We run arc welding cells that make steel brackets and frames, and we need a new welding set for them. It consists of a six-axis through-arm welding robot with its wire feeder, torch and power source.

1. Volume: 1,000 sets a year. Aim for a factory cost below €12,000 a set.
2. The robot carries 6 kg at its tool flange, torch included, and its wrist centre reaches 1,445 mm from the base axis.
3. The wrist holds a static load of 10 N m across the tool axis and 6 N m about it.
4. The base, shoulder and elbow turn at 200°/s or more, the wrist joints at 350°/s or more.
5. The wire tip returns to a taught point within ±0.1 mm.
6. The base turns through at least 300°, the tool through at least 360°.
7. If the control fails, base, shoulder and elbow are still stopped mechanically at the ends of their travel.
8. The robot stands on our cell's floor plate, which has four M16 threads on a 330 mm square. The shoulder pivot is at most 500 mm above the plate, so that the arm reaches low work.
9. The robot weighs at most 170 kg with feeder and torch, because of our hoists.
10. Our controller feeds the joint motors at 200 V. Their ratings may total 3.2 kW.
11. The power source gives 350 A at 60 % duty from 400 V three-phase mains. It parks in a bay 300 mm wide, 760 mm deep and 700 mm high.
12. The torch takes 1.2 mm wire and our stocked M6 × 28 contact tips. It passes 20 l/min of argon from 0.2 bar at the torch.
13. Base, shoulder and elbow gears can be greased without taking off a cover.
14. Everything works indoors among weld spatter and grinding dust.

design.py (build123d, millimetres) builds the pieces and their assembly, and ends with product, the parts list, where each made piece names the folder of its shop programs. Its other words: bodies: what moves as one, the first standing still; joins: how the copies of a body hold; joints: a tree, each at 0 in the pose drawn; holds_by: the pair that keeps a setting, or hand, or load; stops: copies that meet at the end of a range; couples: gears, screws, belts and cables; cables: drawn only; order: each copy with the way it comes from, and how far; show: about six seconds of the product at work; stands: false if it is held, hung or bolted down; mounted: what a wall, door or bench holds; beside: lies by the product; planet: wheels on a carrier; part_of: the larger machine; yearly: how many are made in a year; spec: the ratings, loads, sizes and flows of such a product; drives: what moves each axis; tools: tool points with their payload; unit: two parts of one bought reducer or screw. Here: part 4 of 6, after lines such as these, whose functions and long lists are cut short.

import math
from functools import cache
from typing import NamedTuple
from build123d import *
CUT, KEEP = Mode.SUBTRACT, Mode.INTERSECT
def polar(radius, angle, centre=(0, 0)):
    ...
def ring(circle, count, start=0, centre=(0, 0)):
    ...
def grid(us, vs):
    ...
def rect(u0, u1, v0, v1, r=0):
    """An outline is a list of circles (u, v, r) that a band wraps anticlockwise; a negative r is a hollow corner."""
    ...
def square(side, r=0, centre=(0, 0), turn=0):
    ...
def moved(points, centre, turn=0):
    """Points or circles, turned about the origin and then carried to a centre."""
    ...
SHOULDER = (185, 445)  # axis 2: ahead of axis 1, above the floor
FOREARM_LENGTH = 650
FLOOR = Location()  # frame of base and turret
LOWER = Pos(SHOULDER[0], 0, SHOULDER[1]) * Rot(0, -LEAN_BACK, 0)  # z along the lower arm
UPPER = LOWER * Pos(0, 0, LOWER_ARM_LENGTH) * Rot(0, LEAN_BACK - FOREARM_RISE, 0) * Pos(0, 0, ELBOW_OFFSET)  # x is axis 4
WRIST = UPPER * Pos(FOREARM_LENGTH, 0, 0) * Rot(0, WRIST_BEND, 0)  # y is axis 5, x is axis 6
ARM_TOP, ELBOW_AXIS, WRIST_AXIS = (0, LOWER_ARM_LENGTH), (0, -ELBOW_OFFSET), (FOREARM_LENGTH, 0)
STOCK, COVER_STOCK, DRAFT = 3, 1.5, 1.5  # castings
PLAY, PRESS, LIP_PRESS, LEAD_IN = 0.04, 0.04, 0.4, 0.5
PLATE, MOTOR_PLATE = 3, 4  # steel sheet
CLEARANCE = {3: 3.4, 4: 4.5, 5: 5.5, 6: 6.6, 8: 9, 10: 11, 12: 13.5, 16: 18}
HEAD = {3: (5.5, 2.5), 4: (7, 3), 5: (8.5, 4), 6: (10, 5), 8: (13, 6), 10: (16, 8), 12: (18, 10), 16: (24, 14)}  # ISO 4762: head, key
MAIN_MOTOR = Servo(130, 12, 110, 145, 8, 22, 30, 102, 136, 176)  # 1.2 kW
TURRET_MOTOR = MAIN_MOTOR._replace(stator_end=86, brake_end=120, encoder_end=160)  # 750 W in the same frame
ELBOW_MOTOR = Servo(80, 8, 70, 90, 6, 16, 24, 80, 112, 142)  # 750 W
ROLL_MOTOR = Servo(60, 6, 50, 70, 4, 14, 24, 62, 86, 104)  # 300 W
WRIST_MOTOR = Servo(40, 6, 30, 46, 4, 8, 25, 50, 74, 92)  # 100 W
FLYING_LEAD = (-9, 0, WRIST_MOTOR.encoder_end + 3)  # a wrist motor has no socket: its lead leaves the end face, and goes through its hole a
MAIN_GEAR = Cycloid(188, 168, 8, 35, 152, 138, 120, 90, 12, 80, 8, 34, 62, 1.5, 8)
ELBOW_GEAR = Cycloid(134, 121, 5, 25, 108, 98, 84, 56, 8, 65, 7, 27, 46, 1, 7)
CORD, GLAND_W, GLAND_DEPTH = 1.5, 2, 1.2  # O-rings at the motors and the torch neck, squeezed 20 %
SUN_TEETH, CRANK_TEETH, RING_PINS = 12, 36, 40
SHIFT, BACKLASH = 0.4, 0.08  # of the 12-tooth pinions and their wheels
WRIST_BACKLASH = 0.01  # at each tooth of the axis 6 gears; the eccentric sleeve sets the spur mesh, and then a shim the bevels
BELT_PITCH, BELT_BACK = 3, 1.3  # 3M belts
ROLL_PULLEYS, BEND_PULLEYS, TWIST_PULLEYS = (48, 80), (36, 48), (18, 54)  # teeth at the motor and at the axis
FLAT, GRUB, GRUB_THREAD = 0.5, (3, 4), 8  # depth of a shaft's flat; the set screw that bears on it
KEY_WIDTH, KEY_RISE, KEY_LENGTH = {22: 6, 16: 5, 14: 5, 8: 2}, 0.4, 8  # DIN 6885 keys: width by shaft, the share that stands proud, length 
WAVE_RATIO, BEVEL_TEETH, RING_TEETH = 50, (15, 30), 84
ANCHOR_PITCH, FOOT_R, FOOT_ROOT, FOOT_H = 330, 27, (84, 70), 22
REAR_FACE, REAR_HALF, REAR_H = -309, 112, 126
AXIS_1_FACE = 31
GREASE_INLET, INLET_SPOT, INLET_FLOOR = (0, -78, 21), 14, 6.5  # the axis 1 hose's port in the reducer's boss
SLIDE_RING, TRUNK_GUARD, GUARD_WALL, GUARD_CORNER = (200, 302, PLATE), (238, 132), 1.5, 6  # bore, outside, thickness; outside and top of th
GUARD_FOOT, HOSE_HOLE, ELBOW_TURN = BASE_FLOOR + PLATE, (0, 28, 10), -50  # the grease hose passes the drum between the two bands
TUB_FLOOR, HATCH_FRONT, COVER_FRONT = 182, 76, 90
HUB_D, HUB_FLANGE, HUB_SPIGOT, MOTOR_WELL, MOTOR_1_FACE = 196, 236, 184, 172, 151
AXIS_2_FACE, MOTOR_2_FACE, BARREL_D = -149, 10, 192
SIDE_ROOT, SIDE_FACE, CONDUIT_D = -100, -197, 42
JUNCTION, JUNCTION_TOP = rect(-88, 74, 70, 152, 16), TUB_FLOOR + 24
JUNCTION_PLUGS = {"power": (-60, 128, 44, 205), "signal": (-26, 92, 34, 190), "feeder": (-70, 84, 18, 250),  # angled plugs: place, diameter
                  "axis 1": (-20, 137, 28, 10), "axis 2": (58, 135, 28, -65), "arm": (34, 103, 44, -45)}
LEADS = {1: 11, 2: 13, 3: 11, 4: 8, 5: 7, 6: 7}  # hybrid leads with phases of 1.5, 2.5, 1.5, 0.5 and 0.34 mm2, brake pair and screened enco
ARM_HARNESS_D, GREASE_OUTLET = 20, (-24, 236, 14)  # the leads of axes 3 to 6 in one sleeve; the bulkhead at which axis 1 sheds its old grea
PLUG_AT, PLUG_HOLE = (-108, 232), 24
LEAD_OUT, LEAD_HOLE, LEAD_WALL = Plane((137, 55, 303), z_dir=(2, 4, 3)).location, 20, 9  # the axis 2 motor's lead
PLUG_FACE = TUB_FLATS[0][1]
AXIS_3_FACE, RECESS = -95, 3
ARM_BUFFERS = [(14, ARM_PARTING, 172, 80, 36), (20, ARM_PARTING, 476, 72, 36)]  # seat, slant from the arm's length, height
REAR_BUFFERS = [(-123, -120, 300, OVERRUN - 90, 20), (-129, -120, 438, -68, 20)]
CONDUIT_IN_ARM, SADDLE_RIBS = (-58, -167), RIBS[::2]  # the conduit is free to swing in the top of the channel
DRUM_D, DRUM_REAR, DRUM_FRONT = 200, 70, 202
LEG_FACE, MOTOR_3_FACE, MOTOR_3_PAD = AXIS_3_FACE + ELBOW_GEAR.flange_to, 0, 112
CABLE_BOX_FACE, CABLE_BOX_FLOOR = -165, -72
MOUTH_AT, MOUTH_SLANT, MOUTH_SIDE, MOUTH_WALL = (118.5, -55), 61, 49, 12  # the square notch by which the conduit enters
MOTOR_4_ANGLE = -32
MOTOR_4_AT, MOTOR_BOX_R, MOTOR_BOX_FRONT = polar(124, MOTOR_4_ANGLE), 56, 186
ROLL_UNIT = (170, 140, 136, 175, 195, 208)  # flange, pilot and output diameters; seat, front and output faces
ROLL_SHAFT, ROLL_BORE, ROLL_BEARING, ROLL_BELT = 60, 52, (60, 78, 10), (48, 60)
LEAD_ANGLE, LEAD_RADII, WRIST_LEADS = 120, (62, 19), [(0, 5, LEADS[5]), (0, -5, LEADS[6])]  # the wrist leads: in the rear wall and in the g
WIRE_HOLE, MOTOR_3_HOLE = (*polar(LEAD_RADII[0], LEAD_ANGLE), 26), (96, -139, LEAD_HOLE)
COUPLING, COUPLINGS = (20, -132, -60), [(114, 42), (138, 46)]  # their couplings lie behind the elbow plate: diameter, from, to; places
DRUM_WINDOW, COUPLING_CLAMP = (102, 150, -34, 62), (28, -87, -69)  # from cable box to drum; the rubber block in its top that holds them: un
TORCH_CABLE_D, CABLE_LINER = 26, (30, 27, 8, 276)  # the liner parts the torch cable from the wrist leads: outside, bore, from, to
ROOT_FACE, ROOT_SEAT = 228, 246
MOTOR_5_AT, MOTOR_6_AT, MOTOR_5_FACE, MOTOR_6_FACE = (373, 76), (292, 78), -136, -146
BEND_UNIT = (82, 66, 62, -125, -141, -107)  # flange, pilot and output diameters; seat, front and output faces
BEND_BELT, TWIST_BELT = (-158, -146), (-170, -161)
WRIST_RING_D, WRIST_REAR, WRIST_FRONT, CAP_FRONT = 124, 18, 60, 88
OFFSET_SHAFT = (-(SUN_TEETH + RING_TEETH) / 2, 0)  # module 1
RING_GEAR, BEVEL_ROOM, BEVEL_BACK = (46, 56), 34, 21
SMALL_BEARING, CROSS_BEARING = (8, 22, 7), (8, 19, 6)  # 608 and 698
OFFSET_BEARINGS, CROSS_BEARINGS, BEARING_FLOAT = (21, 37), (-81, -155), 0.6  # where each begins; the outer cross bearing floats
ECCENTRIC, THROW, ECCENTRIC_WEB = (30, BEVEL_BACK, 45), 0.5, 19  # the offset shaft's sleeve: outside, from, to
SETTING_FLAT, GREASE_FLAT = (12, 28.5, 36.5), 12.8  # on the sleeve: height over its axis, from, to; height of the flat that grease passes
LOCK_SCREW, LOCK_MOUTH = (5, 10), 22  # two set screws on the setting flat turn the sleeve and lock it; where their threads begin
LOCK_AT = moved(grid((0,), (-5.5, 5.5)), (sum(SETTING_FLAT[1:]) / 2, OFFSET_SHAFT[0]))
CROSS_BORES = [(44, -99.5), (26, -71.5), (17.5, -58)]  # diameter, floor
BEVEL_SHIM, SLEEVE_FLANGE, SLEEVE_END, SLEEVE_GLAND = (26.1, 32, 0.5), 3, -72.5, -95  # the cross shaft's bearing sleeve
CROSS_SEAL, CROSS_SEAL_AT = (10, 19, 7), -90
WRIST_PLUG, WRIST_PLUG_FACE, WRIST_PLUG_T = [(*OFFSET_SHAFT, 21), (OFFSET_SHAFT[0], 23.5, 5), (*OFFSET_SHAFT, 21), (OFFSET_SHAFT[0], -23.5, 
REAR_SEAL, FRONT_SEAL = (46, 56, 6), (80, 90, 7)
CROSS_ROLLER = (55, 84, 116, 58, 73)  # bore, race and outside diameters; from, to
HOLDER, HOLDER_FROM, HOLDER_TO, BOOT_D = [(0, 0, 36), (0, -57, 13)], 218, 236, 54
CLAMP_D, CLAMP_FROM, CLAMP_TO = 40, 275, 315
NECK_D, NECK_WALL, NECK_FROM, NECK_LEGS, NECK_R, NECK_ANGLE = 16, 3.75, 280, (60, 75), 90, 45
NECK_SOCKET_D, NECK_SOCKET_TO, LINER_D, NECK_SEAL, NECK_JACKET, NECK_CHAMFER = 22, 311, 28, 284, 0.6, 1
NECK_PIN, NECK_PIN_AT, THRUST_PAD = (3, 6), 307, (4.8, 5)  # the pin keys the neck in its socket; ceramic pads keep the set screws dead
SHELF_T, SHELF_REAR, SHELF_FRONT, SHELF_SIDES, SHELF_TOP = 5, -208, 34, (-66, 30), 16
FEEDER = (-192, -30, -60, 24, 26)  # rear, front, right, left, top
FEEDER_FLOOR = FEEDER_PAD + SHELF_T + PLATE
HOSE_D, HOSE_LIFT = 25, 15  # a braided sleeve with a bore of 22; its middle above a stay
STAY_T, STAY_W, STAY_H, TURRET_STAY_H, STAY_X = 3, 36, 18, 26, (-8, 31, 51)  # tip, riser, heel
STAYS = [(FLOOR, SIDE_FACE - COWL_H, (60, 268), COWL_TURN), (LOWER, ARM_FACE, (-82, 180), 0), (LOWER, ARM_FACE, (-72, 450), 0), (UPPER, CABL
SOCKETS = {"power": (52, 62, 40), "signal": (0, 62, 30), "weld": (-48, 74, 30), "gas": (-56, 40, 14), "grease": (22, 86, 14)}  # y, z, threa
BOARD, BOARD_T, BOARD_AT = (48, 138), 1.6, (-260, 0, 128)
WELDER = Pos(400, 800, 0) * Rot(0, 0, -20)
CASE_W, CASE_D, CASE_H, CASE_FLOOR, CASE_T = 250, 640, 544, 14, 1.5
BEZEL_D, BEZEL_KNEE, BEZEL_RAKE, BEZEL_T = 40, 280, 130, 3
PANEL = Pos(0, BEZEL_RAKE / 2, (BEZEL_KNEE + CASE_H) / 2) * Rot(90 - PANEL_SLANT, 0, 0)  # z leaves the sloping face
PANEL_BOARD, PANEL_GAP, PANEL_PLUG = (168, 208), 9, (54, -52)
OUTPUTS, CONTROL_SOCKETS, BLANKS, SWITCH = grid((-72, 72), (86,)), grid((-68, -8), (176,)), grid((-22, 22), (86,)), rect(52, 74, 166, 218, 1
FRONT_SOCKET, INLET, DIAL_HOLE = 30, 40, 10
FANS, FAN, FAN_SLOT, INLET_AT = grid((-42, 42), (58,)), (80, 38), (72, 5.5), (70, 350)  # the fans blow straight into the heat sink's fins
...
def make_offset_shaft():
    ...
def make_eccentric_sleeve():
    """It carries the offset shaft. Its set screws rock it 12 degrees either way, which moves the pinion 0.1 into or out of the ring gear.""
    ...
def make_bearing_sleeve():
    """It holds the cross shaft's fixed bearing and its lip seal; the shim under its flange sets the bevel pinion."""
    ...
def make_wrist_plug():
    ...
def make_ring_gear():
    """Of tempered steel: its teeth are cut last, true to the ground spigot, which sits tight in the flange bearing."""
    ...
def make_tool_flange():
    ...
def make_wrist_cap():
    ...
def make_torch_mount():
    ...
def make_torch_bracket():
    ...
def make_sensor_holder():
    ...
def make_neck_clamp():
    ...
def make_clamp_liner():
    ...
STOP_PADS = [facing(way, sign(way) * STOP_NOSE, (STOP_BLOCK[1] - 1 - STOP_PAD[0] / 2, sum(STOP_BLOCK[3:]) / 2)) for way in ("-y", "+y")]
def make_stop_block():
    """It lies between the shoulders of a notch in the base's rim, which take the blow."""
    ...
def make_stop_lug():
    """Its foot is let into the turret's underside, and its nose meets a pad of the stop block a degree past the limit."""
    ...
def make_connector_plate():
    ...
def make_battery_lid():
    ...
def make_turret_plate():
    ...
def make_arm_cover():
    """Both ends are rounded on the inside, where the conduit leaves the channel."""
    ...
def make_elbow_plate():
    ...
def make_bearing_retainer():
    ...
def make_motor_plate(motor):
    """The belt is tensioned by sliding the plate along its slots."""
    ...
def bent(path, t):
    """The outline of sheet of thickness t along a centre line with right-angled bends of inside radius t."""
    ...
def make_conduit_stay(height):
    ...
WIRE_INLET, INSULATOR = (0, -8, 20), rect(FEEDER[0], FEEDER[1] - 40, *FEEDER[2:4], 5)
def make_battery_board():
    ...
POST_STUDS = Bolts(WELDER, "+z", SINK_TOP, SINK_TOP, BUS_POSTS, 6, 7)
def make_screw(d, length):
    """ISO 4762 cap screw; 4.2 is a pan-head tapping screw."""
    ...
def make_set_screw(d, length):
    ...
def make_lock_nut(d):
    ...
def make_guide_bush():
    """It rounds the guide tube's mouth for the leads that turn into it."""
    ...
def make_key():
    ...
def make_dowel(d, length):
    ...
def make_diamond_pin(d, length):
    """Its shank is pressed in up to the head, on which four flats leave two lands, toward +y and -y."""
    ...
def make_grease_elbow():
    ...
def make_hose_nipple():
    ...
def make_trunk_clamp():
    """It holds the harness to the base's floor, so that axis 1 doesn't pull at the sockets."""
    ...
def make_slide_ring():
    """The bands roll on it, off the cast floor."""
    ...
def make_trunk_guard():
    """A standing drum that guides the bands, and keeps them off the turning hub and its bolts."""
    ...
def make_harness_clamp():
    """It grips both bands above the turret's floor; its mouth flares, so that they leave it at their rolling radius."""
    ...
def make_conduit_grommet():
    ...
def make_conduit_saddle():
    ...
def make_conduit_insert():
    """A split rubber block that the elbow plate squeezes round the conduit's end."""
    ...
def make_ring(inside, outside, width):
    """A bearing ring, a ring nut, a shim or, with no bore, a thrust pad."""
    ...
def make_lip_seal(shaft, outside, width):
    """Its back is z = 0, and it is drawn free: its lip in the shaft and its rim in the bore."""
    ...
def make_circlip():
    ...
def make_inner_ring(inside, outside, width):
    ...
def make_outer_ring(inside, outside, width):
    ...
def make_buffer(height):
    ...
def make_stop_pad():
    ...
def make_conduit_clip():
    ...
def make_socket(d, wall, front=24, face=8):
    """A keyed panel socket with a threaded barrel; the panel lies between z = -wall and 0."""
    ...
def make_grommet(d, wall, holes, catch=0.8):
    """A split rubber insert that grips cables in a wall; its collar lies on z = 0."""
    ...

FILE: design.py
def make_liner_clamp():
    """In the forearm's root it centres the liner and grips the wrist leads, which twist freely between liner and guide tube."""
    return make_grommet(ROLL_BORE, 11, [(0, 0, CABLE_LINER[0] - LIP_PRESS), *((LEAD_RADII[1], side, d) for _, side, d in WRIST_LEADS)], catch=0)


def make_coupling_clamp():
    (back, front, _, top), (underside, start, end) = DRUM_WINDOW, COUPLING_CLAMP
    with BuildPart() as clamp:
        prism(rect(back - LIP_PRESS, front + LIP_PRESS, underside, top, 8), "y", start, end)
        bore(COUPLING[0] - 2 - LIP_PRESS, "y", start, end, COUPLINGS)
    return clamp.part


def make_lead_coupling():
    d, start, end = COUPLING
    with BuildPart() as coupling:
        lathed(stepped(start, (d - 6, start + 8), (d - 2, start + 28), (d, end - 28), (d - 2, end - 8), (d - 6, end)))
    return coupling.part


def junction_port(name):
    """Where a cable leaves its plug on the junction; x runs along the cable."""
    x, y, d, heading = JUNCTION_PLUGS[name]
    return Pos(x, y, JUNCTION_TOP + 0.6 * d) * Rot(0, 0, heading) * Pos(d / 2 + 3, 0, 0)


def make_junction():
    """Box of keyed sockets at which the harness branches, with the angled plugs on them."""
    with BuildPart() as junction:
        prism(JUNCTION, "z", TUB_FLOOR, JUNCTION_TOP)
        prism([(*p, 6) for p in JUNCTION_SCREWS.points], "z", TUB_FLOOR, JUNCTION_SCREWS.seat)
        cleared(JUNCTION_SCREWS)
        for name, (x, y, d, _) in JUNCTION_PLUGS.items():
            add(pad([(x, y, d / 2)], "z", JUNCTION_TOP, JUNCTION_TOP + d, d / 14, draft=0))
            add(junction_port(name) * facing("-x", 0) * Solid.make_cylinder(0.29 * d, d / 2))
    return junction.part


def make_feeder_plug():
    """Straight hood on the turret, from which the feeder's conduit leaves."""
    with BuildPart() as plug:
        prism(rect(PLUG_AT[0] - 17, PLUG_AT[0] + 17, PLUG_AT[1] - 28, PLUG_AT[1] + 28, 6), "y", PLUG_FACE, PLUG_SCREWS.seat)
        loft([sketch(square(side, r, (PLUG_AT[0] + shift, PLUG_AT[1])), "y", PLUG_FACE - out) for out, side, r, shift in ((5, 33, 8, 0), (30, 34, 12, -2), (52, 26, 12, 0))])
        cleared(PLUG_SCREWS)
    return plug.part


# ================================================================ Servo motors: frame, winding, rotor, brake and encoder
def motor_section(motor, a, b):
    """A length of the square frame, fluted so that a driver reaches the flange screws."""
    prism(square(motor.square, motor.square / 10), "z", a, b)
    reach = HEAD[motor.screw][0] / 2 + 1
    for u, v in ring(motor.circle + 2 * math.sqrt(2) * reach, 4, 45):
        prism(square(4 * reach, reach, (u, v)), "z", a, b, CUT)

@cache
def make_motor(motor):
    with BuildPart() as frame:
        motor_section(motor, motor.flange, motor.stator_end)
        prism(square(motor.square, motor.square / 6), "z", 0, motor.flange)
        rod(motor.pilot - PLAY, "z", -RECESS, 0)
        bore(CLEARANCE[motor.screw], "z", 0, motor.flange, ring(motor.circle, 4, 45))
        bore(0.84 * motor.square, "z", motor.flange + 2, motor.stator_end - 6)
        bore(motor.shaft + 3 + 2 * PLAY, "z", -RECESS, motor.stator_end)
    return frame.part


@cache
def make_winding(motor):
    with BuildPart() as winding:
        tube(0.84 * motor.square, 0.5 * motor.square, motor.flange + 3, motor.stator_end - 7)
    return winding.part


@cache
def make_rotor(motor):
    journal, magnets, tip = motor.shaft + 3, 0.5 * motor.square - 1, -motor.shaft_length
    with BuildPart() as rotor:
        lathed(stepped(tip, (motor.shaft - PLAY / 2, -RECESS), (journal, motor.flange + 2.2), (magnets, motor.stator_end - 6.2), (journal, motor.brake_end), (6, motor.brake_end + 8)))
        r = KEY_WIDTH[motor.shaft] / 2 - PLAY / 2
        prism([(0, tip + 7, r), (0, -9, r)], "x", 0, key_top(motor.shaft))
        if motor.shaft >= ELBOW_MOTOR.shaft:
            bore(KEY_WIDTH[motor.shaft] - 1, "z", tip, tip + 14)
    return rotor.part


def plug_place(motor):
    """Where the lead leaves the plug: how far to +y, and how far behind the flange."""
    if motor is ROLL_MOTOR:
        return motor.square / 2 + 2, motor.brake_end - 14
    return motor.square / 2 + 10, motor.encoder_end - 18 if motor is MAIN_MOTOR else motor.brake_end - 14


def angled_plug(motor):
    out, back = plug_place(motor)
    add(pad(rect(-20, 20, back - 12, back + 12, 4), "y", motor.square / 3, out + 10, 2, draft=0))


@cache
def make_brake(motor):
    with BuildPart() as brake:
        motor_section(motor, motor.stator_end, motor.brake_end)
        bore(motor.shaft + 4, "z", motor.stator_end, motor.brake_end)
        if motor in (TURRET_MOTOR, ELBOW_MOTOR):
            angled_plug(motor)
        elif motor is ROLL_MOTOR:
            out, back = plug_place(motor)
            prism(rect(-12, 12, back - 8, back + 8, 2), "y", 10, out)
    return brake.part


@cache
def make_encoder(motor):
    with BuildPart() as encoder:
        add(pad(square(0.8 * motor.square, 0.22 * motor.square), "z", motor.brake_end, motor.encoder_end, motor.square / 25))
        bore(7, "z", motor.brake_end, motor.brake_end + 9)
        if motor is MAIN_MOTOR:
            angled_plug(motor)
        elif motor is WRIST_MOTOR:
            rod(LEADS[5] + 3, "z", motor.encoder_end - 2, FLYING_LEAD[2], [FLYING_LEAD[:2]])
    return encoder.part


# ================================================================ Reducers; their discs, pins and flexsplines are not drawn
def race_levels(gear):
    """Where the two angular contact bearings begin."""
    return gear.flange_from + 8, gear.length - 11


@cache
def make_cycloid_case(gear):
    first, second = race_levels(gear)
    with BuildPart() as case:
        lathed(stepped(gear.flange_from, (gear.outside, gear.flange_to), (gear.pilot - PLAY, gear.length)),
               stepped(gear.flange_from, (gear.bore, first + 9), (gear.carrier + 2, second), (gear.bore, second + 9), (gear.carrier + 2, gear.length), bore=True))
        cleared(case_screws(FLOOR, "z", 0, gear, extra=[(u, -v) for u, v in EXTRA_HOLES if gear is MAIN_GEAR]), gear.screw + 1)
        tube(gear.pilot, gear.pilot - 3.2, gear.flange_to + 3, gear.flange_to + 5.6, mode=CUT)
    return case.part


@cache
def make_o_ring(inside, cord):
    with BuildPart() as seal:
        Torus((inside + cord) / 2, cord / 2)
    return seal.part


def crank_points(gear):
    return ring(gear.module * (SUN_TEETH + CRANK_TEETH), 2, 90)


@cache
def make_cycloid_carrier(gear):
    with BuildPart() as carrier:
        lathed(stepped(0, (gear.carrier - PLAY, gear.length)))
        bore(CLEARANCE[gear.bolt], "z", 0, gear.length, carrier_points(gear))
        tube(gear.carrier - 2.8, gear.carrier - 8, 0, 1.6, mode=CUT)
        bore(18 * gear.module, "z", 0, gear.length)
        head_holes(carrier_dowel(gear))
        bore(12 * gear.module + 2 * PLAY, "z", 4, gear.length, crank_points(gear))
        bore(18 * gear.module, "z", 15.8, gear.length - 15.8, crank_points(gear))
    return carrier.part


@cache
def make_crank(gear):
    """A crankshaft with its two eccentrics and its spur gear."""
    with BuildPart() as crank:
        rod(12 * gear.module, "z", 5, gear.length + 1)
        rod(15 * gear.module, "z", 16, gear.length / 2, [(gear.module, 0)])
        rod(15 * gear.module, "z", gear.length / 2, gear.length - 16, [(-gear.module, 0)])
        extrude(Pos(0, 0, gear.length + 1) * Rot(0, 0, 180 / CRANK_TEETH) * toothed(gear.module, CRANK_TEETH, -SHIFT), gear.face, dir=(0, 0, 1))
    return crank.part


def make_roll_unit():
    flange, pilot, output, shoulder, front, _ = ROLL_UNIT
    with BuildPart() as unit:
        lathed(stepped(shoulder - 10, (pilot - PLAY, shoulder), (flange, front)),
               stepped(shoulder - 10, (WAVE_END + 2 + 2 * PLAY, shoulder), (104, shoulder + 4), (output + PLAY, front - 5), (output + 6, front), bore=True))
        cleared(about_z(ROLL_CASE_SCREWS), 10)
    return unit.part


def make_roll_output():
    _, _, output, shoulder, front, face = ROLL_UNIT
    with BuildPart() as ring_gear:
        lathed(stepped(shoulder + 4.2, (output - PLAY, face)), stepped(shoulder + 4.2, (102, front), (WAVE_END + 2 + 2 * PLAY, face), bore=True))
        tapped(about_z(ROLL_HUB_SCREWS))
        head_holes(about_z(ROLL_DOWEL))
    return ring_gear.part


def make_roll_wave():
    _, _, _, shoulder, front, face = ROLL_UNIT
    with BuildPart() as wave:
        lathed(stepped(WAVE_SOCKET[0], (WAVE_END - PLAY, shoulder - 11), (WAVE_END + 2, shoulder + 0.2), (100, front - 0.2), (WAVE_END + 2, face - 2)),
               stepped(WAVE_SOCKET[0], (ROLL_BORE, face - 2), bore=True))
        flat(WAVE_END, *WAVE_SOCKET)
    return wave.part


def make_bend_unit():
    flange, pilot, output, shoulder, front, _ = BEND_UNIT
    with BuildPart() as unit:
        lathed(stepped(front, (flange, shoulder), (pilot - PLAY, shoulder + 6)),
               stepped(front, (PULLEYS["Bend"][1] + 2 * PLAY, front + 6), (46, front + 9), (output + PLAY, shoulder + 6), bore=True))
        cleared(about_z(BEND_CASE_SCREWS._replace(points=moved(BEND_CASE_SCREWS.points, (-FOREARM_LENGTH, 0)))), 10)
    return unit.part


def make_bend_output():
    _, _, output, shoulder, front, face = BEND_UNIT
    with BuildPart() as ring_gear:
        lathed(stepped(front + 9.2, (output - PLAY, face)), stepped(front + 9.2, (44, shoulder + 4), (PULLEYS["Bend"][1] + 2 * PLAY, face), bore=True))
        tapped(about_z(WRIST_SCREWS))
        head_holes(about_z(WRIST_DOWEL))
    return ring_gear.part


def make_bend_wave():
    _, _, _, shoulder, front, face = BEND_UNIT
    shaft = PULLEYS["Bend"][1]
    with BuildPart() as wave:
        lathed(stepped(BEND_BELT[0], (shaft - PLAY / 2, front + 6.2), (42, shoulder + 3.8), (shaft, face - 2)),
               stepped(BEND_BELT[0], (CROSS_BEARING[1], CROSS_BEARINGS[1] + CROSS_BEARING[2] + BEARING_FLOAT), (CROSS_BEARING[1] - 2, face - 2), bore=True))
        flat(shaft, *BEND_BELT)
    return wave.part


def make_cross_roller(outer):
    inside, race, outside, a, b = CROSS_ROLLER
    middle = (a + b) / 2
    vee = [(race + 2 * PLAY * outer + bulge, level) for bulge, level in ((0, a), (0, middle - 3), (6, middle), (0, middle + 3), (0, b))]
    with BuildPart() as bearing:
        lathed(*((stepped(a, (outside - PLAY, b)), vee) if outer else (vee, stepped(a, (inside, b), bore=True))))
        bore(CLEARANCE[4], "z", a, b, (CAP_SCREWS if outer else FLANGE_SCREWS).points)
    return bearing.part


BEVEL_GRUB = PLUGS["wrist"].points[0][0]  # a key reaches it through the grease port


def make_bevel(teeth, mate, shaft, hub, back):
    """A straight bevel gear of module 1 with its apex at the origin and its hub toward +z."""
    cone, toe = math.atan2(teeth, mate), 0.72
    pitch, pressure = teeth / 2 / math.cos(cone), math.radians(20)

    def point(height, side=0):
        roll = math.acos(min(pitch * math.cos(pressure) / (pitch + height), 1))
        angle = side * ((math.pi / 2 - WRIST_BACKLASH) / (2 * pitch) + math.tan(pressure) - pressure - math.tan(roll) + roll) / math.cos(cone)
        return Vector(*polar(teeth / 2 + height * math.cos(cone), math.degrees(angle)), mate / 2 - height * math.sin(cone))

    heights, root = (-1.4, -0.5, 0, 0.5, 1), point(-1.25)
    heel = [point(h, -1) for h in heights] + [point(h, 1) for h in heights[::-1]]
    along = point(0).normalized()
    heel = [p * point(0).length / p.dot(along) for p in heel]
    with BuildPart() as gear:
        turned([(shaft, root.Z * toe), (2 * root.X * toe, root.Z * toe), (2 * root.X, root.Z), (2 * root.X, root.Z + 2), (hub, root.Z + 3), (hub, back - 0.5),
                (shaft + 4, back - 0.5), (shaft + 4, back), (shaft, back)], "z")
        tooth = Solid.make_loft([Wire.make_polygon([p * f for p in heel]) for f in (0.99, toe + 0.01)], ruled=True)
        add([Rot(0, 0, k * 360 / teeth) * tooth for k in range(teeth)])
        if shaft in KEY_WIDTH:
            keyway(shaft, 0, back)
            grub_hole(shaft, hub, BEVEL_GRUB)
        else:
            bore(BEVEL_PIN[0], "x", -hub, hub, [(0, OFFSET_SHAFT[0] - BEVEL_PIN_AT)])
    return gear.part


MOTOR_PULLEYS = {"Roll": (ROLL_PULLEYS[0], ROLL_MOTOR.shaft, ROLL_BELT, sum(ROLL_BELT) / 2), "Bend": (BEND_PULLEYS[0], WRIST_MOTOR.shaft, BEND_BELT, sum(BEND_BELT) / 2),
                 "Twist": (TWIST_PULLEYS[0], WRIST_MOTOR.shaft, TWIST_BELT, TWIST_BELT[1] + 4)}  # teeth, shaft, belt, level of the set screw


def make_motor_pulley(name):
    """Keyed to the motor's shaft; the smallest has its set screw in a hub beside the belt."""
    teeth, shaft, (a, b), grub = MOTOR_PULLEYS[name]
    with BuildPart() as pulley:
        prism(grooved(teeth), "z", a + 1, b - 1)
        rod(pulley_d(teeth) + 4, "z", a, a + 1)
        rod(pulley_d(teeth) + 4, "z", b - 1, b)
        if grub > b:
            rod(shaft + 11, "z", b, 2 * grub - b)
        bore(shaft, "z", a, b + 10)
        keyway(shaft, a, b + 10)
        grub_hole(shaft, pulley_d(teeth) + 4, grub)
    return pulley.part


def make_belt(teeth, motor_at, axis_at, axis, levels):
    """A toothed belt, drawn without its teeth."""
    wheels = [(*motor_at, pulley_d(teeth[0]) / 2), (*axis_at, pulley_d(teeth[1]) / 2)]
    with BuildPart() as belt:
        prism(wheels, axis, levels[0] + 1.5, levels[1] - 1.5, inset=-BELT_BACK)
        prism(wheels, axis, *levels, CUT)
    return belt.part


# ================================================================ Feeder and torch units
FEED_ROLLS, ROLL_PLATE = grid((-140, -84), (-16, 16)), rect(-164, -60, -38, 36, 8)
FEEDER_PLUG = Plane((-56, -22, 72), z_dir=(-5, 2, 5)).location  # on top, inboard of the lower arm


def make_feeder():
    rear, front, right, left, top = FEEDER
    with BuildPart() as feeder:
        prism([(rear + 8, FEEDER_FLOOR + 8, 8), (front - 48, FEEDER_FLOOR + 8, 8), (front - 12, -70, 12), (front - 8, top + 26, 8), (front - 22, top + 26, 8), (rear + 14, top, 14)], "y", right + 2, left)
        fillet([*level_edges(feeder, "y", right + 2), *level_edges(feeder, "y", left)], 3)
        turned([(0, front), (46, front), (46, front + 18), (36, front + 30), (0, front + 30)], "x")
        rod(18, "x", rear, SHELF_REAR + SHELF_T + 4, [WIRE_INLET[:2]])
        add(FEEDER_PLUG * facing("-z", 0) * Solid.make_cylinder(HOSE_D / 2 + 1, 34))
        for x in (rear + 16, front - 44):
            turned([(0, top), (10, top), (10, top + 26), (20, top + 28), (18, top + 46), (0, top + 46)], "z", (x, 4))
        prism(ROLL_PLATE, "y", right, 12, CUT)
        tapped(FEEDER_SCREWS, *FEEDER_PART_SCREWS.values())
    return feeder.part


def make_feeder_motor():
    with BuildPart() as motor:
        add(pad(rect(-150, -76, -60, 20, 20), "y", FEEDER[3], FEEDER[3] + 58, 8))
        add(pad([(FEEDER[3] + 34, -24, 29)], "x", -90, 4, 6))
        cleared(FEEDER_PART_SCREWS["motor"], 60)
    return motor.part


def make_feeder_cover():
    with BuildPart() as cover:
        add(pad(rect(FEEDER[0] + 10, FEEDER[1] - 40, FEEDER_FLOOR + 6, -44, 8), "y", FEEDER[2] + 2, FEEDER[2] - 14, 4))
        cleared(FEEDER_PART_SCREWS["cover"], 6)
    return cover.part


def make_feed_rolls():
    with BuildPart() as rolls:
        prism(ROLL_PLATE, "y", 8, 12)
        for at in FEED_ROLLS:
            turned([(0, -8), (12, -8), (12, -6), (31, -6), (31, -1), (29, 0), (31, 1), (31, 8), (0, 8)], "y", at)
        cleared(FEEDER_PART_SCREWS["rolls"])
    return rolls.part


def make_shock_sensor():
    with BuildPart() as sensor:
        lathed([(68, HOLDER_FROM - 18), (72, HOLDER_FROM - 16), (72, HOLDER_FROM), (BOOT_D, HOLDER_FROM), (BOOT_D, HOLDER_TO + 4), (BOOT_D - 4, HOLDER_TO + 8),
                (BOOT_D, HOLDER_TO + 12), (BOOT_D, CLAMP_FROM - 10), (CLAMP_D + 4, CLAMP_FROM)])
        bore(NECK_D, "z", HOLDER_FROM - 18, CLAMP_FROM)
        cleared(about_z(SENSOR_SCREWS), 12)
    return sensor.part


def make_neck_socket():
    """It leads current, gas and liner through the shock sensor; its slot takes the neck's pin, and two set screws press the neck against its wall."""
    with BuildPart() as socket:
        lathed([(NECK_D, HOLDER_FROM - 18), (NECK_D, CLAMP_FROM), (NECK_SOCKET_D, CLAMP_FROM), (NECK_SOCKET_D, NECK_SOCKET_TO)],
               stepped(HOLDER_FROM - 18, (8, NECK_FROM), (NECK_D + 2 * PLAY, NECK_SOCKET_TO), bore=True))
        prism([(0, level, NECK_PIN[0] / 2 + PLAY / 4) for level in (NECK_PIN_AT - 1, NECK_SOCKET_TO)], "y", 0, NECK_SOCKET_D, CUT)
        bore(NECK_D + 2 * GLAND_DEPTH, "z", NECK_SEAL - GLAND_W / 2, NECK_SEAL + GLAND_W / 2)
        bore(THRUST_PAD[0] + 0.1, "x", 0, -CLAMP_D, grid((0,), CLAMP_GRUBS))
    return socket.part


def make_torch_body():
    with BuildPart() as body:
        lathed([(44, 146), (50, 150), (50, HOLDER_FROM - 18)])
        prism(rect(-8, 8, 156, 194, 4), "x", 0, -29)
        rod(9, "x", -29, -36, [(0, 166)])
    return body.part


def make_cable_nut():
    with BuildPart() as nut:
        lathed([(32, 108), (36, 112), (36, 124), (33, 126), (40, 130), (40, 146)])
    return nut.part


# ================================================================ Bought parts of the power source
def make_handle():
    with BuildPart() as handle:
        prism([(-98, 0, 0), (-66, 0, 0), (-54, 28, -8), (54, 28, -8), (66, 0, 0), (98, 0, 0), (64, 40, 12), (-64, 40, 12)], "y", -12, 12)
        fillet([e for e in creases(handle.part) if e.center().Z > 1], 5)
        bore(6, "z", 0, 18, grid((-80, 80), (0,)))
    return handle.part


def make_foot():
    with BuildPart() as foot:
        add(pad([(0, 0, 17)], "z", CASE_FLOOR, 0, 2, draft=10))
        bore(5, "z", CASE_FLOOR, CASE_FLOOR - 9)
    return foot.part


def make_panel_part(width, height, rise):
    """A snap-in key or display: its rim lies on the panel and its catch behind it."""
    with BuildPart() as part:
        for grow, a, b in ((1.5, PLATE, PLATE + rise), (-0.1, 0, PLATE), (0.4, -2, 0), (-0.5, -PANEL_GAP, -2)):
            prism(rect(-width / 2, width / 2, -height / 2, height / 2, 1), "z", a, b, inset=-grow)
    return part.part


def make_dial():
    with BuildPart() as dial:
        lathed([(9, -PANEL_GAP), (9, -2), (10.8, -2), (10.8, 0), (9.8, 0), (9.8, PLATE), (38, PLATE), (36, PLATE + 12), (32, PLATE + 14)])
    return dial.part


def make_main_switch():
    """A three-pole breaker, screwed behind the bezel, with its toggle in the window."""
    (x, low), (_, high) = SWITCH_SCREWS.points
    with BuildPart() as switch:
        block(x - 28.5, x + 28.5, BEZEL_T, BEZEL_T + 50, low - 6, high + 6)
        prism(SWITCH, "y", BEZEL_T, -2, inset=0.5)
        prism(rect(x - 6, x + 6, low + 28, high - 16, 2), "y", -2, -10)
        tapped(SWITCH_SCREWS)
    return switch.part


def make_power_module():
    with BuildPart() as module:
        prism(rect(-46, 46, -17, 17, 3), "z", 0, 4)
        block(-33, 33, -17, 17, 4, 24)
        rod(12, "z", 24, 30, grid((-22, 0, 22), (0,)))
        bore(CLEARANCE[5], "z", 0, 4, grid((-40, 40), (0,)))
    return module.part


def make_rectifier():
    """Three mains terminals, minus, plus, and plus ahead of the thyristor for the precharge resistor."""
    with BuildPart() as module:
        add(make_power_module())
        block(-33, 33, -25, 25, 0, 24)
        rod(12, "z", 24, 30, [(-22, -16), (-22, 16), (22, -16)])
    return module.part


def make_resistor():
    with BuildPart() as resistor:
        prism(rect(-46, 46, -10, 10, 3), "z", 0, 4)
        prism(rect(-10, 10, 0, 22, 3), "x", -33, 33)
        rod(6, "z", 22, 30, grid((0, 22), (0,)))
        bore(CLEARANCE[5], "z", 0, 4, grid((-40, 40), (0,)))
    return resistor.part


def make_current_sensor():
    x, y, z = CURRENT_SENSOR
    with BuildPart() as sensor:
        prism([(x - 20, CASE_INSIDE + 1, 1), (x + 20, CASE_INSIDE + 1, 1), (x, z, 21)], "y", y - 8, y + 8)
        bore(22, "y", y - 8, y + 8, [(x, z)])
        tapped(CURRENT_SCREWS)
    return sensor.part


def make_hinge_block():
    """The fixed half of a friction hinge, about its pin; its ridge stops the leaf when the guard stands square to the panel."""
    y, z = GUARD_PIVOT
    with BuildPart() as half:
        block(-11, 11, -1, 13, PLATE - z, -3.2)
        block(-11, 11, 0, 13, -3.2, 7)
        bore(6.4, "x", -5, 5)
        for side in (-1, 1):
            rod(6, "x", 5 * side, 11 * side)
        rod(3, "x", -5, 5)
        cleared(HINGE_SCREWS._replace(seat=HINGE_SCREWS.seat - z, face=-z, points=[(0, HINGE_SCREWS.points[0][1] - y)]), 30)
    return half.part


def make_hinge_leaf():
    with BuildPart() as leaf:
        prism(rect(-11, 11, -22, -3.2, 2), "z", -3, 0)
        block(-4.9, 4.9, -4, 0, -3, 0)
        rod(6, "x", -4.9, 4.9)
        bore(3, "x", -5, 5)
    return leaf.part


BRIDGE_THREADS = BRIDGE_SCREWS._replace(seat=BRIDGE_SCREWS.seat - SINK_TOP, face=TERMINAL_TOP - SINK_TOP, points=list(BRIDGE_POLES.values()))
CAPACITOR_THREADS = CAPACITOR_SCREWS._replace(points=list(CAPACITOR_POLES.values()))
POST_THREAD = POST_SCREWS._replace(points=[(0, 0)])


def make_bridge():
    with BuildPart() as module:
        add(make_power_module())
        tapped(BRIDGE_THREADS)
    return module.part


def make_capacitor():
    with BuildPart() as capacitor:
        rod(BUS_SPACER, "z", BUS_TOP, BUS_TOP + 6, CAPACITOR_THREADS.points)
        rod(50, "z", BUS_TOP + 6, BUS_TOP + 96)
        tapped(CAPACITOR_THREADS)
    return capacitor.part


def make_snubber():
    """Its two tabs lie under the screws of a bridge's plus and minus."""
    with BuildPart() as snubber:
        prism(rect(-10, 32, -36, -12, 2), "z", BUS_TOP + 2 * SNUBBER_TAB, BUS_TOP + 32)
        for x, _ in BRIDGE_THREADS.points:
            prism(bent([(5, BUS_TOP + SNUBBER_TAB / 2), (-6.5, BUS_TOP + SNUBBER_TAB / 2), (-6.5, BUS_TOP + 10), (-13, BUS_TOP + 10)], SNUBBER_TAB), "x", x - 4.5, x + 4.5)
        bore(CLEARANCE[5], "z", BUS_TOP, BRIDGE_SCREWS.seat, BRIDGE_THREADS.points)
    return snubber.part


def make_bus_post():
    with BuildPart() as post:
        prism([(*p, 0) for p in ring(15, 6)], "z", SINK_TOP, TERMINAL_TOP)
        rod(POST_STUDS.d, "z", SINK_TOP - POST_STUDS.length, SINK_TOP)
        tapped(POST_THREAD)
    return post.part


def make_coil(name):
    y, depth, height = COILS[name]
    with BuildPart() as coil:
        block(-70, 70, y - 32, y + 32, CASE_INSIDE, CASE_INSIDE + height)
        prism(rect(-48, 48, y - depth / 2, y + depth / 2, 14), "z", CASE_INSIDE + 22, CASE_INSIDE + height - 22)
        tapped(COIL_SCREWS[name])
    return coil.part


def make_fan():
    (side, depth), back = FAN, CASE_D - CASE_T
    with BuildPart() as fan:
        prism(square(side, 4), "y", back - depth, back)
        tube(side - 4, 36, back - depth, back, "y", mode=CUT)
        for turn in (0, 90):
            prism([(*p, 1.5) for p in ring(side - 4, 2, turn + 45)], "y", back - depth, back - depth + 4)
        tapped(FAN_SCREWS._replace(points=FAN_HOLES))
    return fan.part


def make_inverter_control():
    back = CASE_D - CASE_T
    with BuildPart() as control:
        rod(9, "y", back - 14, back, CONTROL_SCREWS.points)
        block(-110, 30, back - 16, back - 14, 200, 370)
        block(-90, 10, back - 30, back - 16, 220, 350)
        tapped(CONTROL_SCREWS)
    return control.part


# ================================================================ Places
ALONG_X, ALONG_Y = facing("+x", 0), facing("+y", 0)
CASES = {1: facing("+z", AXIS_1_FACE), 2: facing("+y", AXIS_2_FACE, SHOULDER), 3: UPPER * facing("+y", AXIS_3_FACE, ELBOW_AXIS)}
CARRIERS = {1: CASES[1], 2: LOWER * facing("+y", AXIS_2_FACE), 3: LOWER * facing("+y", AXIS_3_FACE, ARM_TOP)}
MOTORS = {**{n: CASES[n] * Pos(0, 0, MAIN_AXES[n][2]) for n in CASES}, 4: UPPER * facing("+x", DRUM_REAR, MOTOR_4_AT) * Rot(0, 0, MOTOR_4_ANGLE),
          5: UPPER * facing("+y", MOTOR_5_FACE, MOTOR_5_AT), 6: UPPER * facing("+y", MOTOR_6_FACE, MOTOR_6_AT)}
ROTORS = {**MOTORS, **{n: CARRIERS[n] * Pos(0, 0, MAIN_AXES[n][2]) for n in CARRIERS}}
STATORS = {**MOTORS, 4: MOTORS[4] * Rot(0, 0, 90)}  # turned so that its plug faces the lead
HOSE_IN = FLOOR * facing("-x", -TRUNK_GUARD[0] / 2, HOSE_HOLE[:2])
AXIS_4, AXIS_5, AXIS_6 = UPPER * ALONG_X, UPPER * facing("+y", 0, WRIST_AXIS), WRIST * ALONG_X
CROSS, OFFSET = WRIST * ALONG_Y, WRIST * facing("+x", 0, OFFSET_SHAFT) * Rot(0, 0, 90)
APEX = WRIST * facing("-y", OFFSET_SHAFT[0])
INLET_ELBOW, HUB_PORT = Pos(GREASE_INLET) * Rot(0, 0, ELBOW_TURN), Pos(*PORTS["hub"].points[0], MOTOR_1_FACE)
LEAD_WAY = UPPER * Rot(LEAD_ANGLE, 0, 0)  # the wrist leads lie toward its y
GUARD_PLACES = [WELDER * PANEL * Pos(x, *GUARD_PIVOT) for x in GUARD_HINGES]
GRUBS = [*((body, frame * grub_place(tip, level, way))  # the body that carries each set screw, and its place; a large hub has two, square to each other
           for body, frame, shaft, level in (("roll input", AXIS_4, WAVE_END, sum(WAVE_SOCKET) / 2), ("roll input", AXIS_4, ROLL_SHAFT, sum(ROLL_BELT) / 2),
                                             ("bend input", AXIS_5, PULLEYS["Bend"][1], sum(BEND_BELT) / 2))
           for tip, way in ((shaft / 2 - FLAT, "+x"), (shaft / 2 - PLAY / 2, "+y"))),
         *((f"rotor {n}", MOTORS[n] * grub_place(key_top(shaft), level - face))
           for n, face, (_, shaft, _, level) in zip((4, 5, 6), (DRUM_REAR, MOTOR_5_FACE, MOTOR_6_FACE), MOTOR_PULLEYS.values())),
         ("cross shaft", CROSS * grub_place(key_top(CROSS_KEY[0]), sum(TWIST_BELT) / 2)), ("offset shaft", OFFSET * grub_place(key_top(OFFSET_KEY[0]), BEVEL_GRUB))]


def up(level):
    return Pos(0, 0, level)


def heads(bolts):
    return [bolts.frame * facing(bolts.way, bolts.seat, p) for p in bolts.points]


def screws(d, length):
    """Every screw of one size, in the order of SCREWS."""
    return [place * make_screw(d, length) for b in SCREWS if (b.d, b.length) == (d, length) for place in heads(b)]


def dowel_pins(d):
    return [place * up(-pins.length) * make_dowel(d, pins.length) for pins, _ in DOWELS if pins.d == d for place in heads(pins)]


def diamond_pins(d):
    return [place * up(-pins.length) * Rot(0, 0, turn) * make_diamond_pin(d, pins.length) for pins, _, turn in DIAMOND_PINS if pins.d == d for place in heads(pins)]


def pinion_screw(axis):
    return CARRIERS[axis] * facing("-z", MAIN_AXES[axis][0].length - 2) * make_screw(*PINION_SCREWS[axis])


def cycloid_bearings(*axes):
    return [CASES[n] * up(level) * make_ring(gear.carrier + PLAY, gear.bore, 9) for n in axes for gear in [MAIN_AXES[n][0]] for level in race_levels(gear)]

def case_o_ring(axis):
    gear = MAIN_AXES[axis][0]
    return CASES[axis] * up(gear.flange_to + 4.3) * make_o_ring(gear.pilot - 3.6, 2)


def face_o_ring(axis):
    return CARRIERS[axis] * up(0.8) * make_o_ring(MAIN_AXES[axis][0].carrier - 7.4, 2)


def pilot_o_ring(axis):
    return MOTORS[axis] * up(-GLAND_DEPTH / 2) * make_o_ring(MAIN_AXES[axis][1].pilot, CORD)


def behind(bolts, further=0):
    """The places on the far side of what these screws pass through."""
    return [bolts.frame * facing(bolts.way, bolts.face, p) * facing("-z", -further) for p in bolts.points]


def lock_nuts(d):
    return [place * make_lock_nut(d) for bolts, further in NUTTED if bolts.d == d for place in behind(bolts, further)]


def base_socket(name):
    y, z, d = SOCKETS[name]
    return facing("-x", REAR_FACE - PLATE, (y, z)) * make_socket(d, PLATE)


def ring_nuts(d):
    places = [(size, facing("+x", REAR_FACE, (y, z))) for y, z, size in SOCKETS.values()] + [(GREASE_OUTLET[2], facing("+y", SIDE_FACE, GREASE_OUTLET[:2]))]
    places += [(FRONT_SOCKET, WELDER * facing("+y", BEZEL_T, p)) for p in OUTPUTS + CONTROL_SOCKETS] + [(INLET, WELDER * facing("-y", CASE_D - CASE_T, INLET_AT))]
    return [place * make_ring(d, d + 7, 5) for size, place in places if size == d]


if __name__ == "__main__":
    assembly = Compound(children=[
        FLOOR * make_base(),  # Base-1
        *[place * make_ring(*ANCHOR_WASHER) for place in heads(ANCHORS)],  # Anchor washer
        *[place * up(ANCHOR_WASHER[2]) * make_screw(ANCHORS.d, FOOT_H + ANCHOR_WASHER[2]) for place in heads(ANCHORS)],  # Anchor bolt
        FLOOR * make_connector_plate(),  # Connector plate-1
        base_socket("power"),  # Power socket-1
        base_socket("signal"),  # Signal socket-1
        base_socket("weld"),  # Weld socket-1
        base_socket("gas"),  # Gas inlet-1
        base_socket("grease"),  # Grease inlet-1
        INLET_ELBOW * make_grease_elbow(),  # Grease elbow-1
        FLOOR * make_slide_ring(),  # Slide ring-1
        FLOOR * make_trunk_guard(),  # Trunk guard-1
        HOSE_IN * make_grommet(HOSE_HOLE[2], GUARD_WALL, [(0, 0, 6)]),  # Hose grommet-1
        FLOOR * make_trunk_clamp(),  # Trunk clamp-1
        *ring_nuts(40),  # Ring nut M40
        *ring_nuts(30),  # Ring nut M30
        *ring_nuts(14),  # Ring nut M14
        Pos(BOARD_AT) * make_battery_board(),  # Battery board-1
        FLOOR * make_battery_lid(),  # Battery lid-1
        FLOOR * make_stop_block(),  # Stop block-1
        *[place * make_stop_pad() for place in STOP_PADS],  # Stop pad
        FLOOR * make_stop_lug(),  # Stop lug-1
        FLOOR * make_turret_hub(),  # Turret hub-1
        FLOOR * make_turret(),  # Turret-1
        FLOOR * make_turret_cover(),  # Turret cover-1
        FLOOR * make_turret_plate(),  # Turret plate-1
        FLOOR * make_harness_clamp(),  # Harness clamp-1
        HUB_PORT * make_hose_nipple(),  # Hose nipple-1
        facing("-y", SIDE_FACE - PLATE, GREASE_OUTLET[:2]) * make_socket(GREASE_OUTLET[2], PLATE, 10),  # Grease outlet-1
        LEAD_OUT * make_grommet(LEAD_HOLE, LEAD_WALL, [(0, 0, LEADS[2])]),  # Turret grommet-1
        COWL_PLACE * make_conduit_cowl(),  # Conduit cowl-1
        COWL_PLACE * make_conduit_grommet(),  # Conduit grommet-1
        FLOOR * make_junction(),  # Harness junction-1
        FLOOR * make_feeder_plug(),  # Feeder plug-1
        LOWER * make_lower_arm(),  # Lower arm-1
        LOWER * make_arm_cover(),  # Arm cover-1
        *[LOWER * buffer_place(*buffer) * make_buffer(buffer[-1]) for buffer in ARM_BUFFERS],  # Buffer
        *[LOWER * buffer_place(*buffer) * make_buffer(buffer[-1]) for buffer in REAR_BUFFERS],  # Rear buffer
        *[LOWER * up(z) * make_conduit_saddle() for z in SADDLE_RIBS],  # Conduit saddle
        stay_place(*STAYS[0]) * make_conduit_stay(TURRET_STAY_H),  # Turret stay-1
        *[stay_place(*stay) * make_conduit_stay(STAY_H) for stay in STAYS[1:]],  # Conduit stay
        *[place * make_conduit_clip() for place in CLIPS],  # Conduit clip
        *[CASES[n] * make_cycloid_case(MAIN_GEAR) for n in (1, 2)],  # Main reducer case
        *[CARRIERS[n] * make_cycloid_carrier(MAIN_GEAR) for n in (1, 2)],  # Main reducer carrier
        *[CARRIERS[n] * Pos(*p) * make_crank(MAIN_GEAR) for n in (1, 2) for p in crank_points(MAIN_GEAR)],  # Main reducer crank
        *cycloid_bearings(1, 2),  # Main reducer bearing
        *[CASES[n] * up(MAIN_GEAR.flange_from) * make_lip_seal(MAIN_GEAR.carrier, MAIN_GEAR.bore, 7) for n in (1, 2)],  # Main reducer seal
        *[case_o_ring(n) for n in (1, 2)],  # Main reducer O-ring
        *[face_o_ring(n) for n in (1, 2)],  # Main reducer face O-ring
        *[pilot_o_ring(n) for n in (1, 2)],  # Main pilot O-ring
        CASES[3] * make_cycloid_case(ELBOW_GEAR),  # Elbow reducer case-1
        CARRIERS[3] * make_cycloid_carrier(ELBOW_GEAR),  # Elbow reducer carrier-1
        *[CARRIERS[3] * Pos(*p) * make_crank(ELBOW_GEAR) for p in crank_points(ELBOW_GEAR)],  # Elbow reducer crank
        *cycloid_bearings(3),  # Elbow reducer bearing
        CASES[3] * up(ELBOW_GEAR.flange_from) * make_lip_seal(ELBOW_GEAR.carrier, ELBOW_GEAR.bore, 7),  # Elbow reducer seal-1
        case_o_ring(3),  # Elbow reducer O-ring-1
        face_o_ring(3),  # Elbow reducer face O-ring-1
        pilot_o_ring(3),  # Elbow pilot O-ring-1
        CARRIERS[1] * make_input_pinion(1),  # Axis 1 pinion-1
        CARRIERS[2] * make_input_pinion(2),  # Axis 2 pinion-1
        CARRIERS[3] * make_input_pinion(3),  # Axis 3 pinion-1
        pinion_screw(1),  # Axis 1 pinion screw-1
        pinion_screw(2),  # Axis 2 pinion screw-1
        pinion_screw(3),  # Axis 3 pinion screw-1
        STATORS[1] * make_motor(TURRET_MOTOR),  # Turret motor-1
        STATORS[2] * make_motor(MAIN_MOTOR),  # Shoulder motor-1
        STATORS[1] * make_winding(TURRET_MOTOR),  # Turret winding-1
        STATORS[2] * make_winding(MAIN_MOTOR),  # Shoulder winding-1
        STATORS[1] * make_brake(TURRET_MOTOR),  # Turret brake-1
        STATORS[2] * make_brake(MAIN_MOTOR),  # Shoulder brake-1
        STATORS[1] * make_encoder(TURRET_MOTOR),  # Turret encoder-1
        STATORS[2] * make_encoder(MAIN_MOTOR),  # Shoulder encoder-1
        ROTORS[1] * make_rotor(TURRET_MOTOR),  # Turret rotor-1
        ROTORS[2] * make_rotor(MAIN_MOTOR),  # Shoulder rotor-1
        STATORS[3] * make_motor(ELBOW_MOTOR),  # Elbow motor-1
        STATORS[3] * make_winding(ELBOW_MOTOR),  # Elbow winding-1
        STATORS[3] * make_brake(ELBOW_MOTOR),  # Elbow brake-1
        STATORS[3] * make_encoder(ELBOW_MOTOR),  # Elbow encoder-1
        ROTORS[3] * make_rotor(ELBOW_MOTOR),  # Elbow rotor-1
        STATORS[4] * make_motor(ROLL_MOTOR),  # Roll motor-1
        STATORS[4] * make_winding(ROLL_MOTOR),  # Roll winding-1
        STATORS[4] * make_brake(ROLL_MOTOR),  # Roll brake-1
        STATORS[4] * make_encoder(ROLL_MOTOR),  # Roll encoder-1
        ROTORS[4] * make_rotor(ROLL_MOTOR),  # Roll rotor-1
        *[STATORS[n] * make_motor(WRIST_MOTOR) for n in (5, 6)],  # Wrist motor
        *[STATORS[n] * make_winding(WRIST_MOTOR) for n in (5, 6)],  # Wrist winding
        *[STATORS[n] * make_brake(WRIST_MOTOR) for n in (5, 6)],  # Wrist brake
        *[STATORS[n] * make_encoder(WRIST_MOTOR) for n in (5, 6)],  # Wrist encoder
        *[ROTORS[n] * make_rotor(WRIST_MOTOR) for n in (5, 6)],  # Wrist rotor
        UPPER * make_elbow_housing(),  # Elbow housing-1
        UPPER * make_elbow_plate(),  # Elbow plate-1
        UPPER * Pos(spot("y", CABLE_BOX_FACE + MOUTH_SIDE / 2, *MOUTH_AT)) * Rot(0, 90 - MOUTH_SLANT, 0) * make_conduit_insert(),  # Conduit insert-1
        UPPER * facing("+y", MOTOR_3_FACE + STOCK, MOTOR_3_HOLE[:2]) * make_grommet(MOTOR_3_HOLE[2], 15, [(0, 0, LEADS[3])]),  # Elbow grommet-1
        LEAD_WAY * facing("+x", DRUM_REAR + 15, (LEAD_RADII[0], 0)) * make_grommet(WIRE_HOLE[2], 15, WRIST_LEADS),  # Lead clamp-1
        *[UPPER * facing("+y", 0, at) * make_lead_coupling() for at in COUPLINGS],  # Lead coupling
        UPPER * make_coupling_clamp(),  # Coupling clamp-1
        UPPER * make_belt_cover(),  # Belt cover-1
        AXIS_4 * make_roll_unit(),  # Roll reducer case-1
        AXIS_4 * make_roll_output(),  # Roll reducer output-1
        AXIS_4 * make_roll_wave(),  # Roll wave generator-1
        AXIS_4 * up(ROLL_UNIT[4] - 5) * make_lip_seal(ROLL_UNIT[2], ROLL_UNIT[2] + 6, 4),  # Roll reducer seal-1
        AXIS_4 * make_roll_shaft(),  # Roll shaft-1
        AXIS_4 * up(DRUM_REAR) * make_inner_ring(*ROLL_BEARING),  # Roll bearing inner-1
        AXIS_4 * up(DRUM_REAR) * make_outer_ring(*ROLL_BEARING),  # Roll bearing outer-1
        UPPER * make_bearing_retainer(),  # Bearing retainer-1
        AXIS_4 * make_pulley("Roll"),  # Roll pulley-1
        MOTORS[4] * make_motor_plate(ROLL_MOTOR),  # Roll motor plate-1
        MOTORS[4] * up(-DRUM_REAR) * make_motor_pulley("Roll"),  # Roll motor pulley-1
        UPPER * make_belt(ROLL_PULLEYS, MOTOR_4_AT, (0, 0), "x", ROLL_BELT),  # Roll belt-1
        AXIS_4 * make_forearm_hub(),  # Forearm hub-1
        AXIS_4 * make_turned(*GUIDE_TUBE_PROFILES),  # Guide tube-1
        AXIS_4 * make_guide_bush(),  # Guide bush-1
        AXIS_4 * make_turned(*CABLE_LINER_PROFILES),  # Cable liner-1
        LEAD_WAY * facing("+x", ROOT_SEAT) * make_liner_clamp(),  # Liner clamp-1
        UPPER * make_forearm(),  # Forearm-1
        UPPER * make_side_cover(),  # Side cover-1
        *[MOTORS[n] * make_motor_plate(WRIST_MOTOR) for n in (5, 6)],  # Wrist motor plate
        AXIS_5 * make_bend_unit(),  # Bend reducer case-1
        CROSS * make_bend_output(),  # Bend reducer output-1
        AXIS_5 * make_bend_wave(),  # Bend wave generator-1
        AXIS_5 * make_pulley("Bend"),  # Bend pulley-1
        MOTORS[5] * up(-MOTOR_5_FACE) * make_motor_pulley("Bend"),  # Bend motor pulley-1
        UPPER * make_belt(BEND_PULLEYS, MOTOR_5_AT, WRIST_AXIS, "y", BEND_BELT),  # Bend belt-1
        CROSS * make_pulley("Twist"),  # Twist pulley-1
        MOTORS[6] * up(-MOTOR_6_FACE) * make_motor_pulley("Twist"),  # Twist motor pulley-1
        UPPER * make_belt(TWIST_PULLEYS, MOTOR_6_AT, WRIST_AXIS, "y", TWIST_BELT),  # Twist belt-1
        WRIST * make_wrist_body(),  # Wrist body-1
        CROSS * make_cross_shaft(),  # Cross shaft-1
        *[CROSS * up(y) * make_inner_ring(*CROSS_BEARING) for y in CROSS_BEARINGS],  # Cross bearing inner
        *[CROSS * up(y) * make_outer_ring(*CROSS_BEARING) for y in CROSS_BEARINGS],  # Cross bearing outer
        CROSS * up(CIRCLIP_GROOVE[0]) * make_circlip(),  # Circlip-1
        CROSS * make_bearing_sleeve(),  # Bearing sleeve-1
        CROSS * up(CROSS_SEAL_AT) * make_lip_seal(*CROSS_SEAL),  # Cross seal-1
        CROSS * up(SLEEVE_GLAND) * make_o_ring(CROSS_BORES[1][0] - 2 * CORD, CORD),  # Sleeve O-ring-1
        CROSS * up(SLEEVE_SCREWS.face - BEVEL_SHIM[2]) * make_ring(*BEVEL_SHIM),  # Bevel shim-1
        CROSS * up(CROSS_KEY[1]) * make_key(),  # Key-1
        APEX * make_bevel(*BEVEL_TEETH, CROSS_NOSE[0], 12.6, OFFSET_SHAFT[0] - CROSS_NOSE[1]),  # Bevel pinion-1
        CROSS * facing("+x", -BEVEL_PIN[1] / 2, (0, BEVEL_PIN_AT)) * make_dowel(*BEVEL_PIN),  # Bevel pin-1
        OFFSET * make_bevel(*BEVEL_TEETH[::-1], SMALL_BEARING[0], 19, BEVEL_BACK),  # Bevel gear-1
        OFFSET * up(OFFSET_KEY[1]) * make_key(),  # Key-2
        OFFSET * Pos(THROW, 0) * make_eccentric_sleeve(),  # Eccentric sleeve-1
        *[WRIST * Pos(*p, THROW + SETTING_FLAT[0] + LOCK_SCREW[1]) * make_set_screw(*LOCK_SCREW) for p in LOCK_AT],  # Sleeve set screw
        OFFSET * make_offset_shaft(),  # Offset shaft-1
        *[OFFSET * up(x) * make_inner_ring(*SMALL_BEARING) for x in OFFSET_BEARINGS],  # Offset bearing inner
        *[OFFSET * up(x) * make_outer_ring(*SMALL_BEARING) for x in OFFSET_BEARINGS],  # Offset bearing outer
        WRIST * make_wrist_plug(),  # Wrist plug-1
        OFFSET * up(WRIST_PLUG_FACE + GLAND_DEPTH / 2) * make_o_ring(BEVEL_ROOM, CORD),  # Plug O-ring-1
        AXIS_6 * up(RING_GEAR[0] - 2 - REAR_SEAL[2]) * make_lip_seal(*REAR_SEAL),  # Rear seal-1
        AXIS_6 * make_ring_gear(),  # Ring gear-1
        AXIS_6 * make_turned(*CABLE_BUSH_PROFILES),  # Cable bush-1
        AXIS_6 * make_cross_roller(outer=False),  # Flange bearing inner-1
        AXIS_6 * make_cross_roller(outer=True),  # Flange bearing outer-1
        AXIS_6 * make_tool_flange(),  # Tool flange-1
        AXIS_6 * make_wrist_cap(),  # Wrist cap-1
        AXIS_6 * facing("-z", CAP_FRONT) * make_lip_seal(*FRONT_SEAL),  # Front seal-1
        AXIS_6 * make_torch_mount(),  # Torch mount-1
        WRIST * make_torch_bracket(),  # Torch bracket-1
        AXIS_6 * make_sensor_holder(),  # Sensor holder-1
        AXIS_6 * make_shock_sensor(),  # Shock sensor-1
        AXIS_6 * make_neck_socket(),  # Neck socket-1
        AXIS_6 * up(NECK_SEAL) * make_o_ring(NECK_D + GLAND_DEPTH - CORD, CORD),  # Neck O-ring-1
        AXIS_6 * make_torch_body(),  # Torch body-1
        AXIS_6 * make_cable_nut(),  # Torch cable nut-1
        AXIS_6 * Rot(0, 0, 180) * make_neck_clamp(),  # Neck clamp-1
        AXIS_6 * Rot(0, 0, 180) * make_clamp_liner(),  # Clamp liner-1
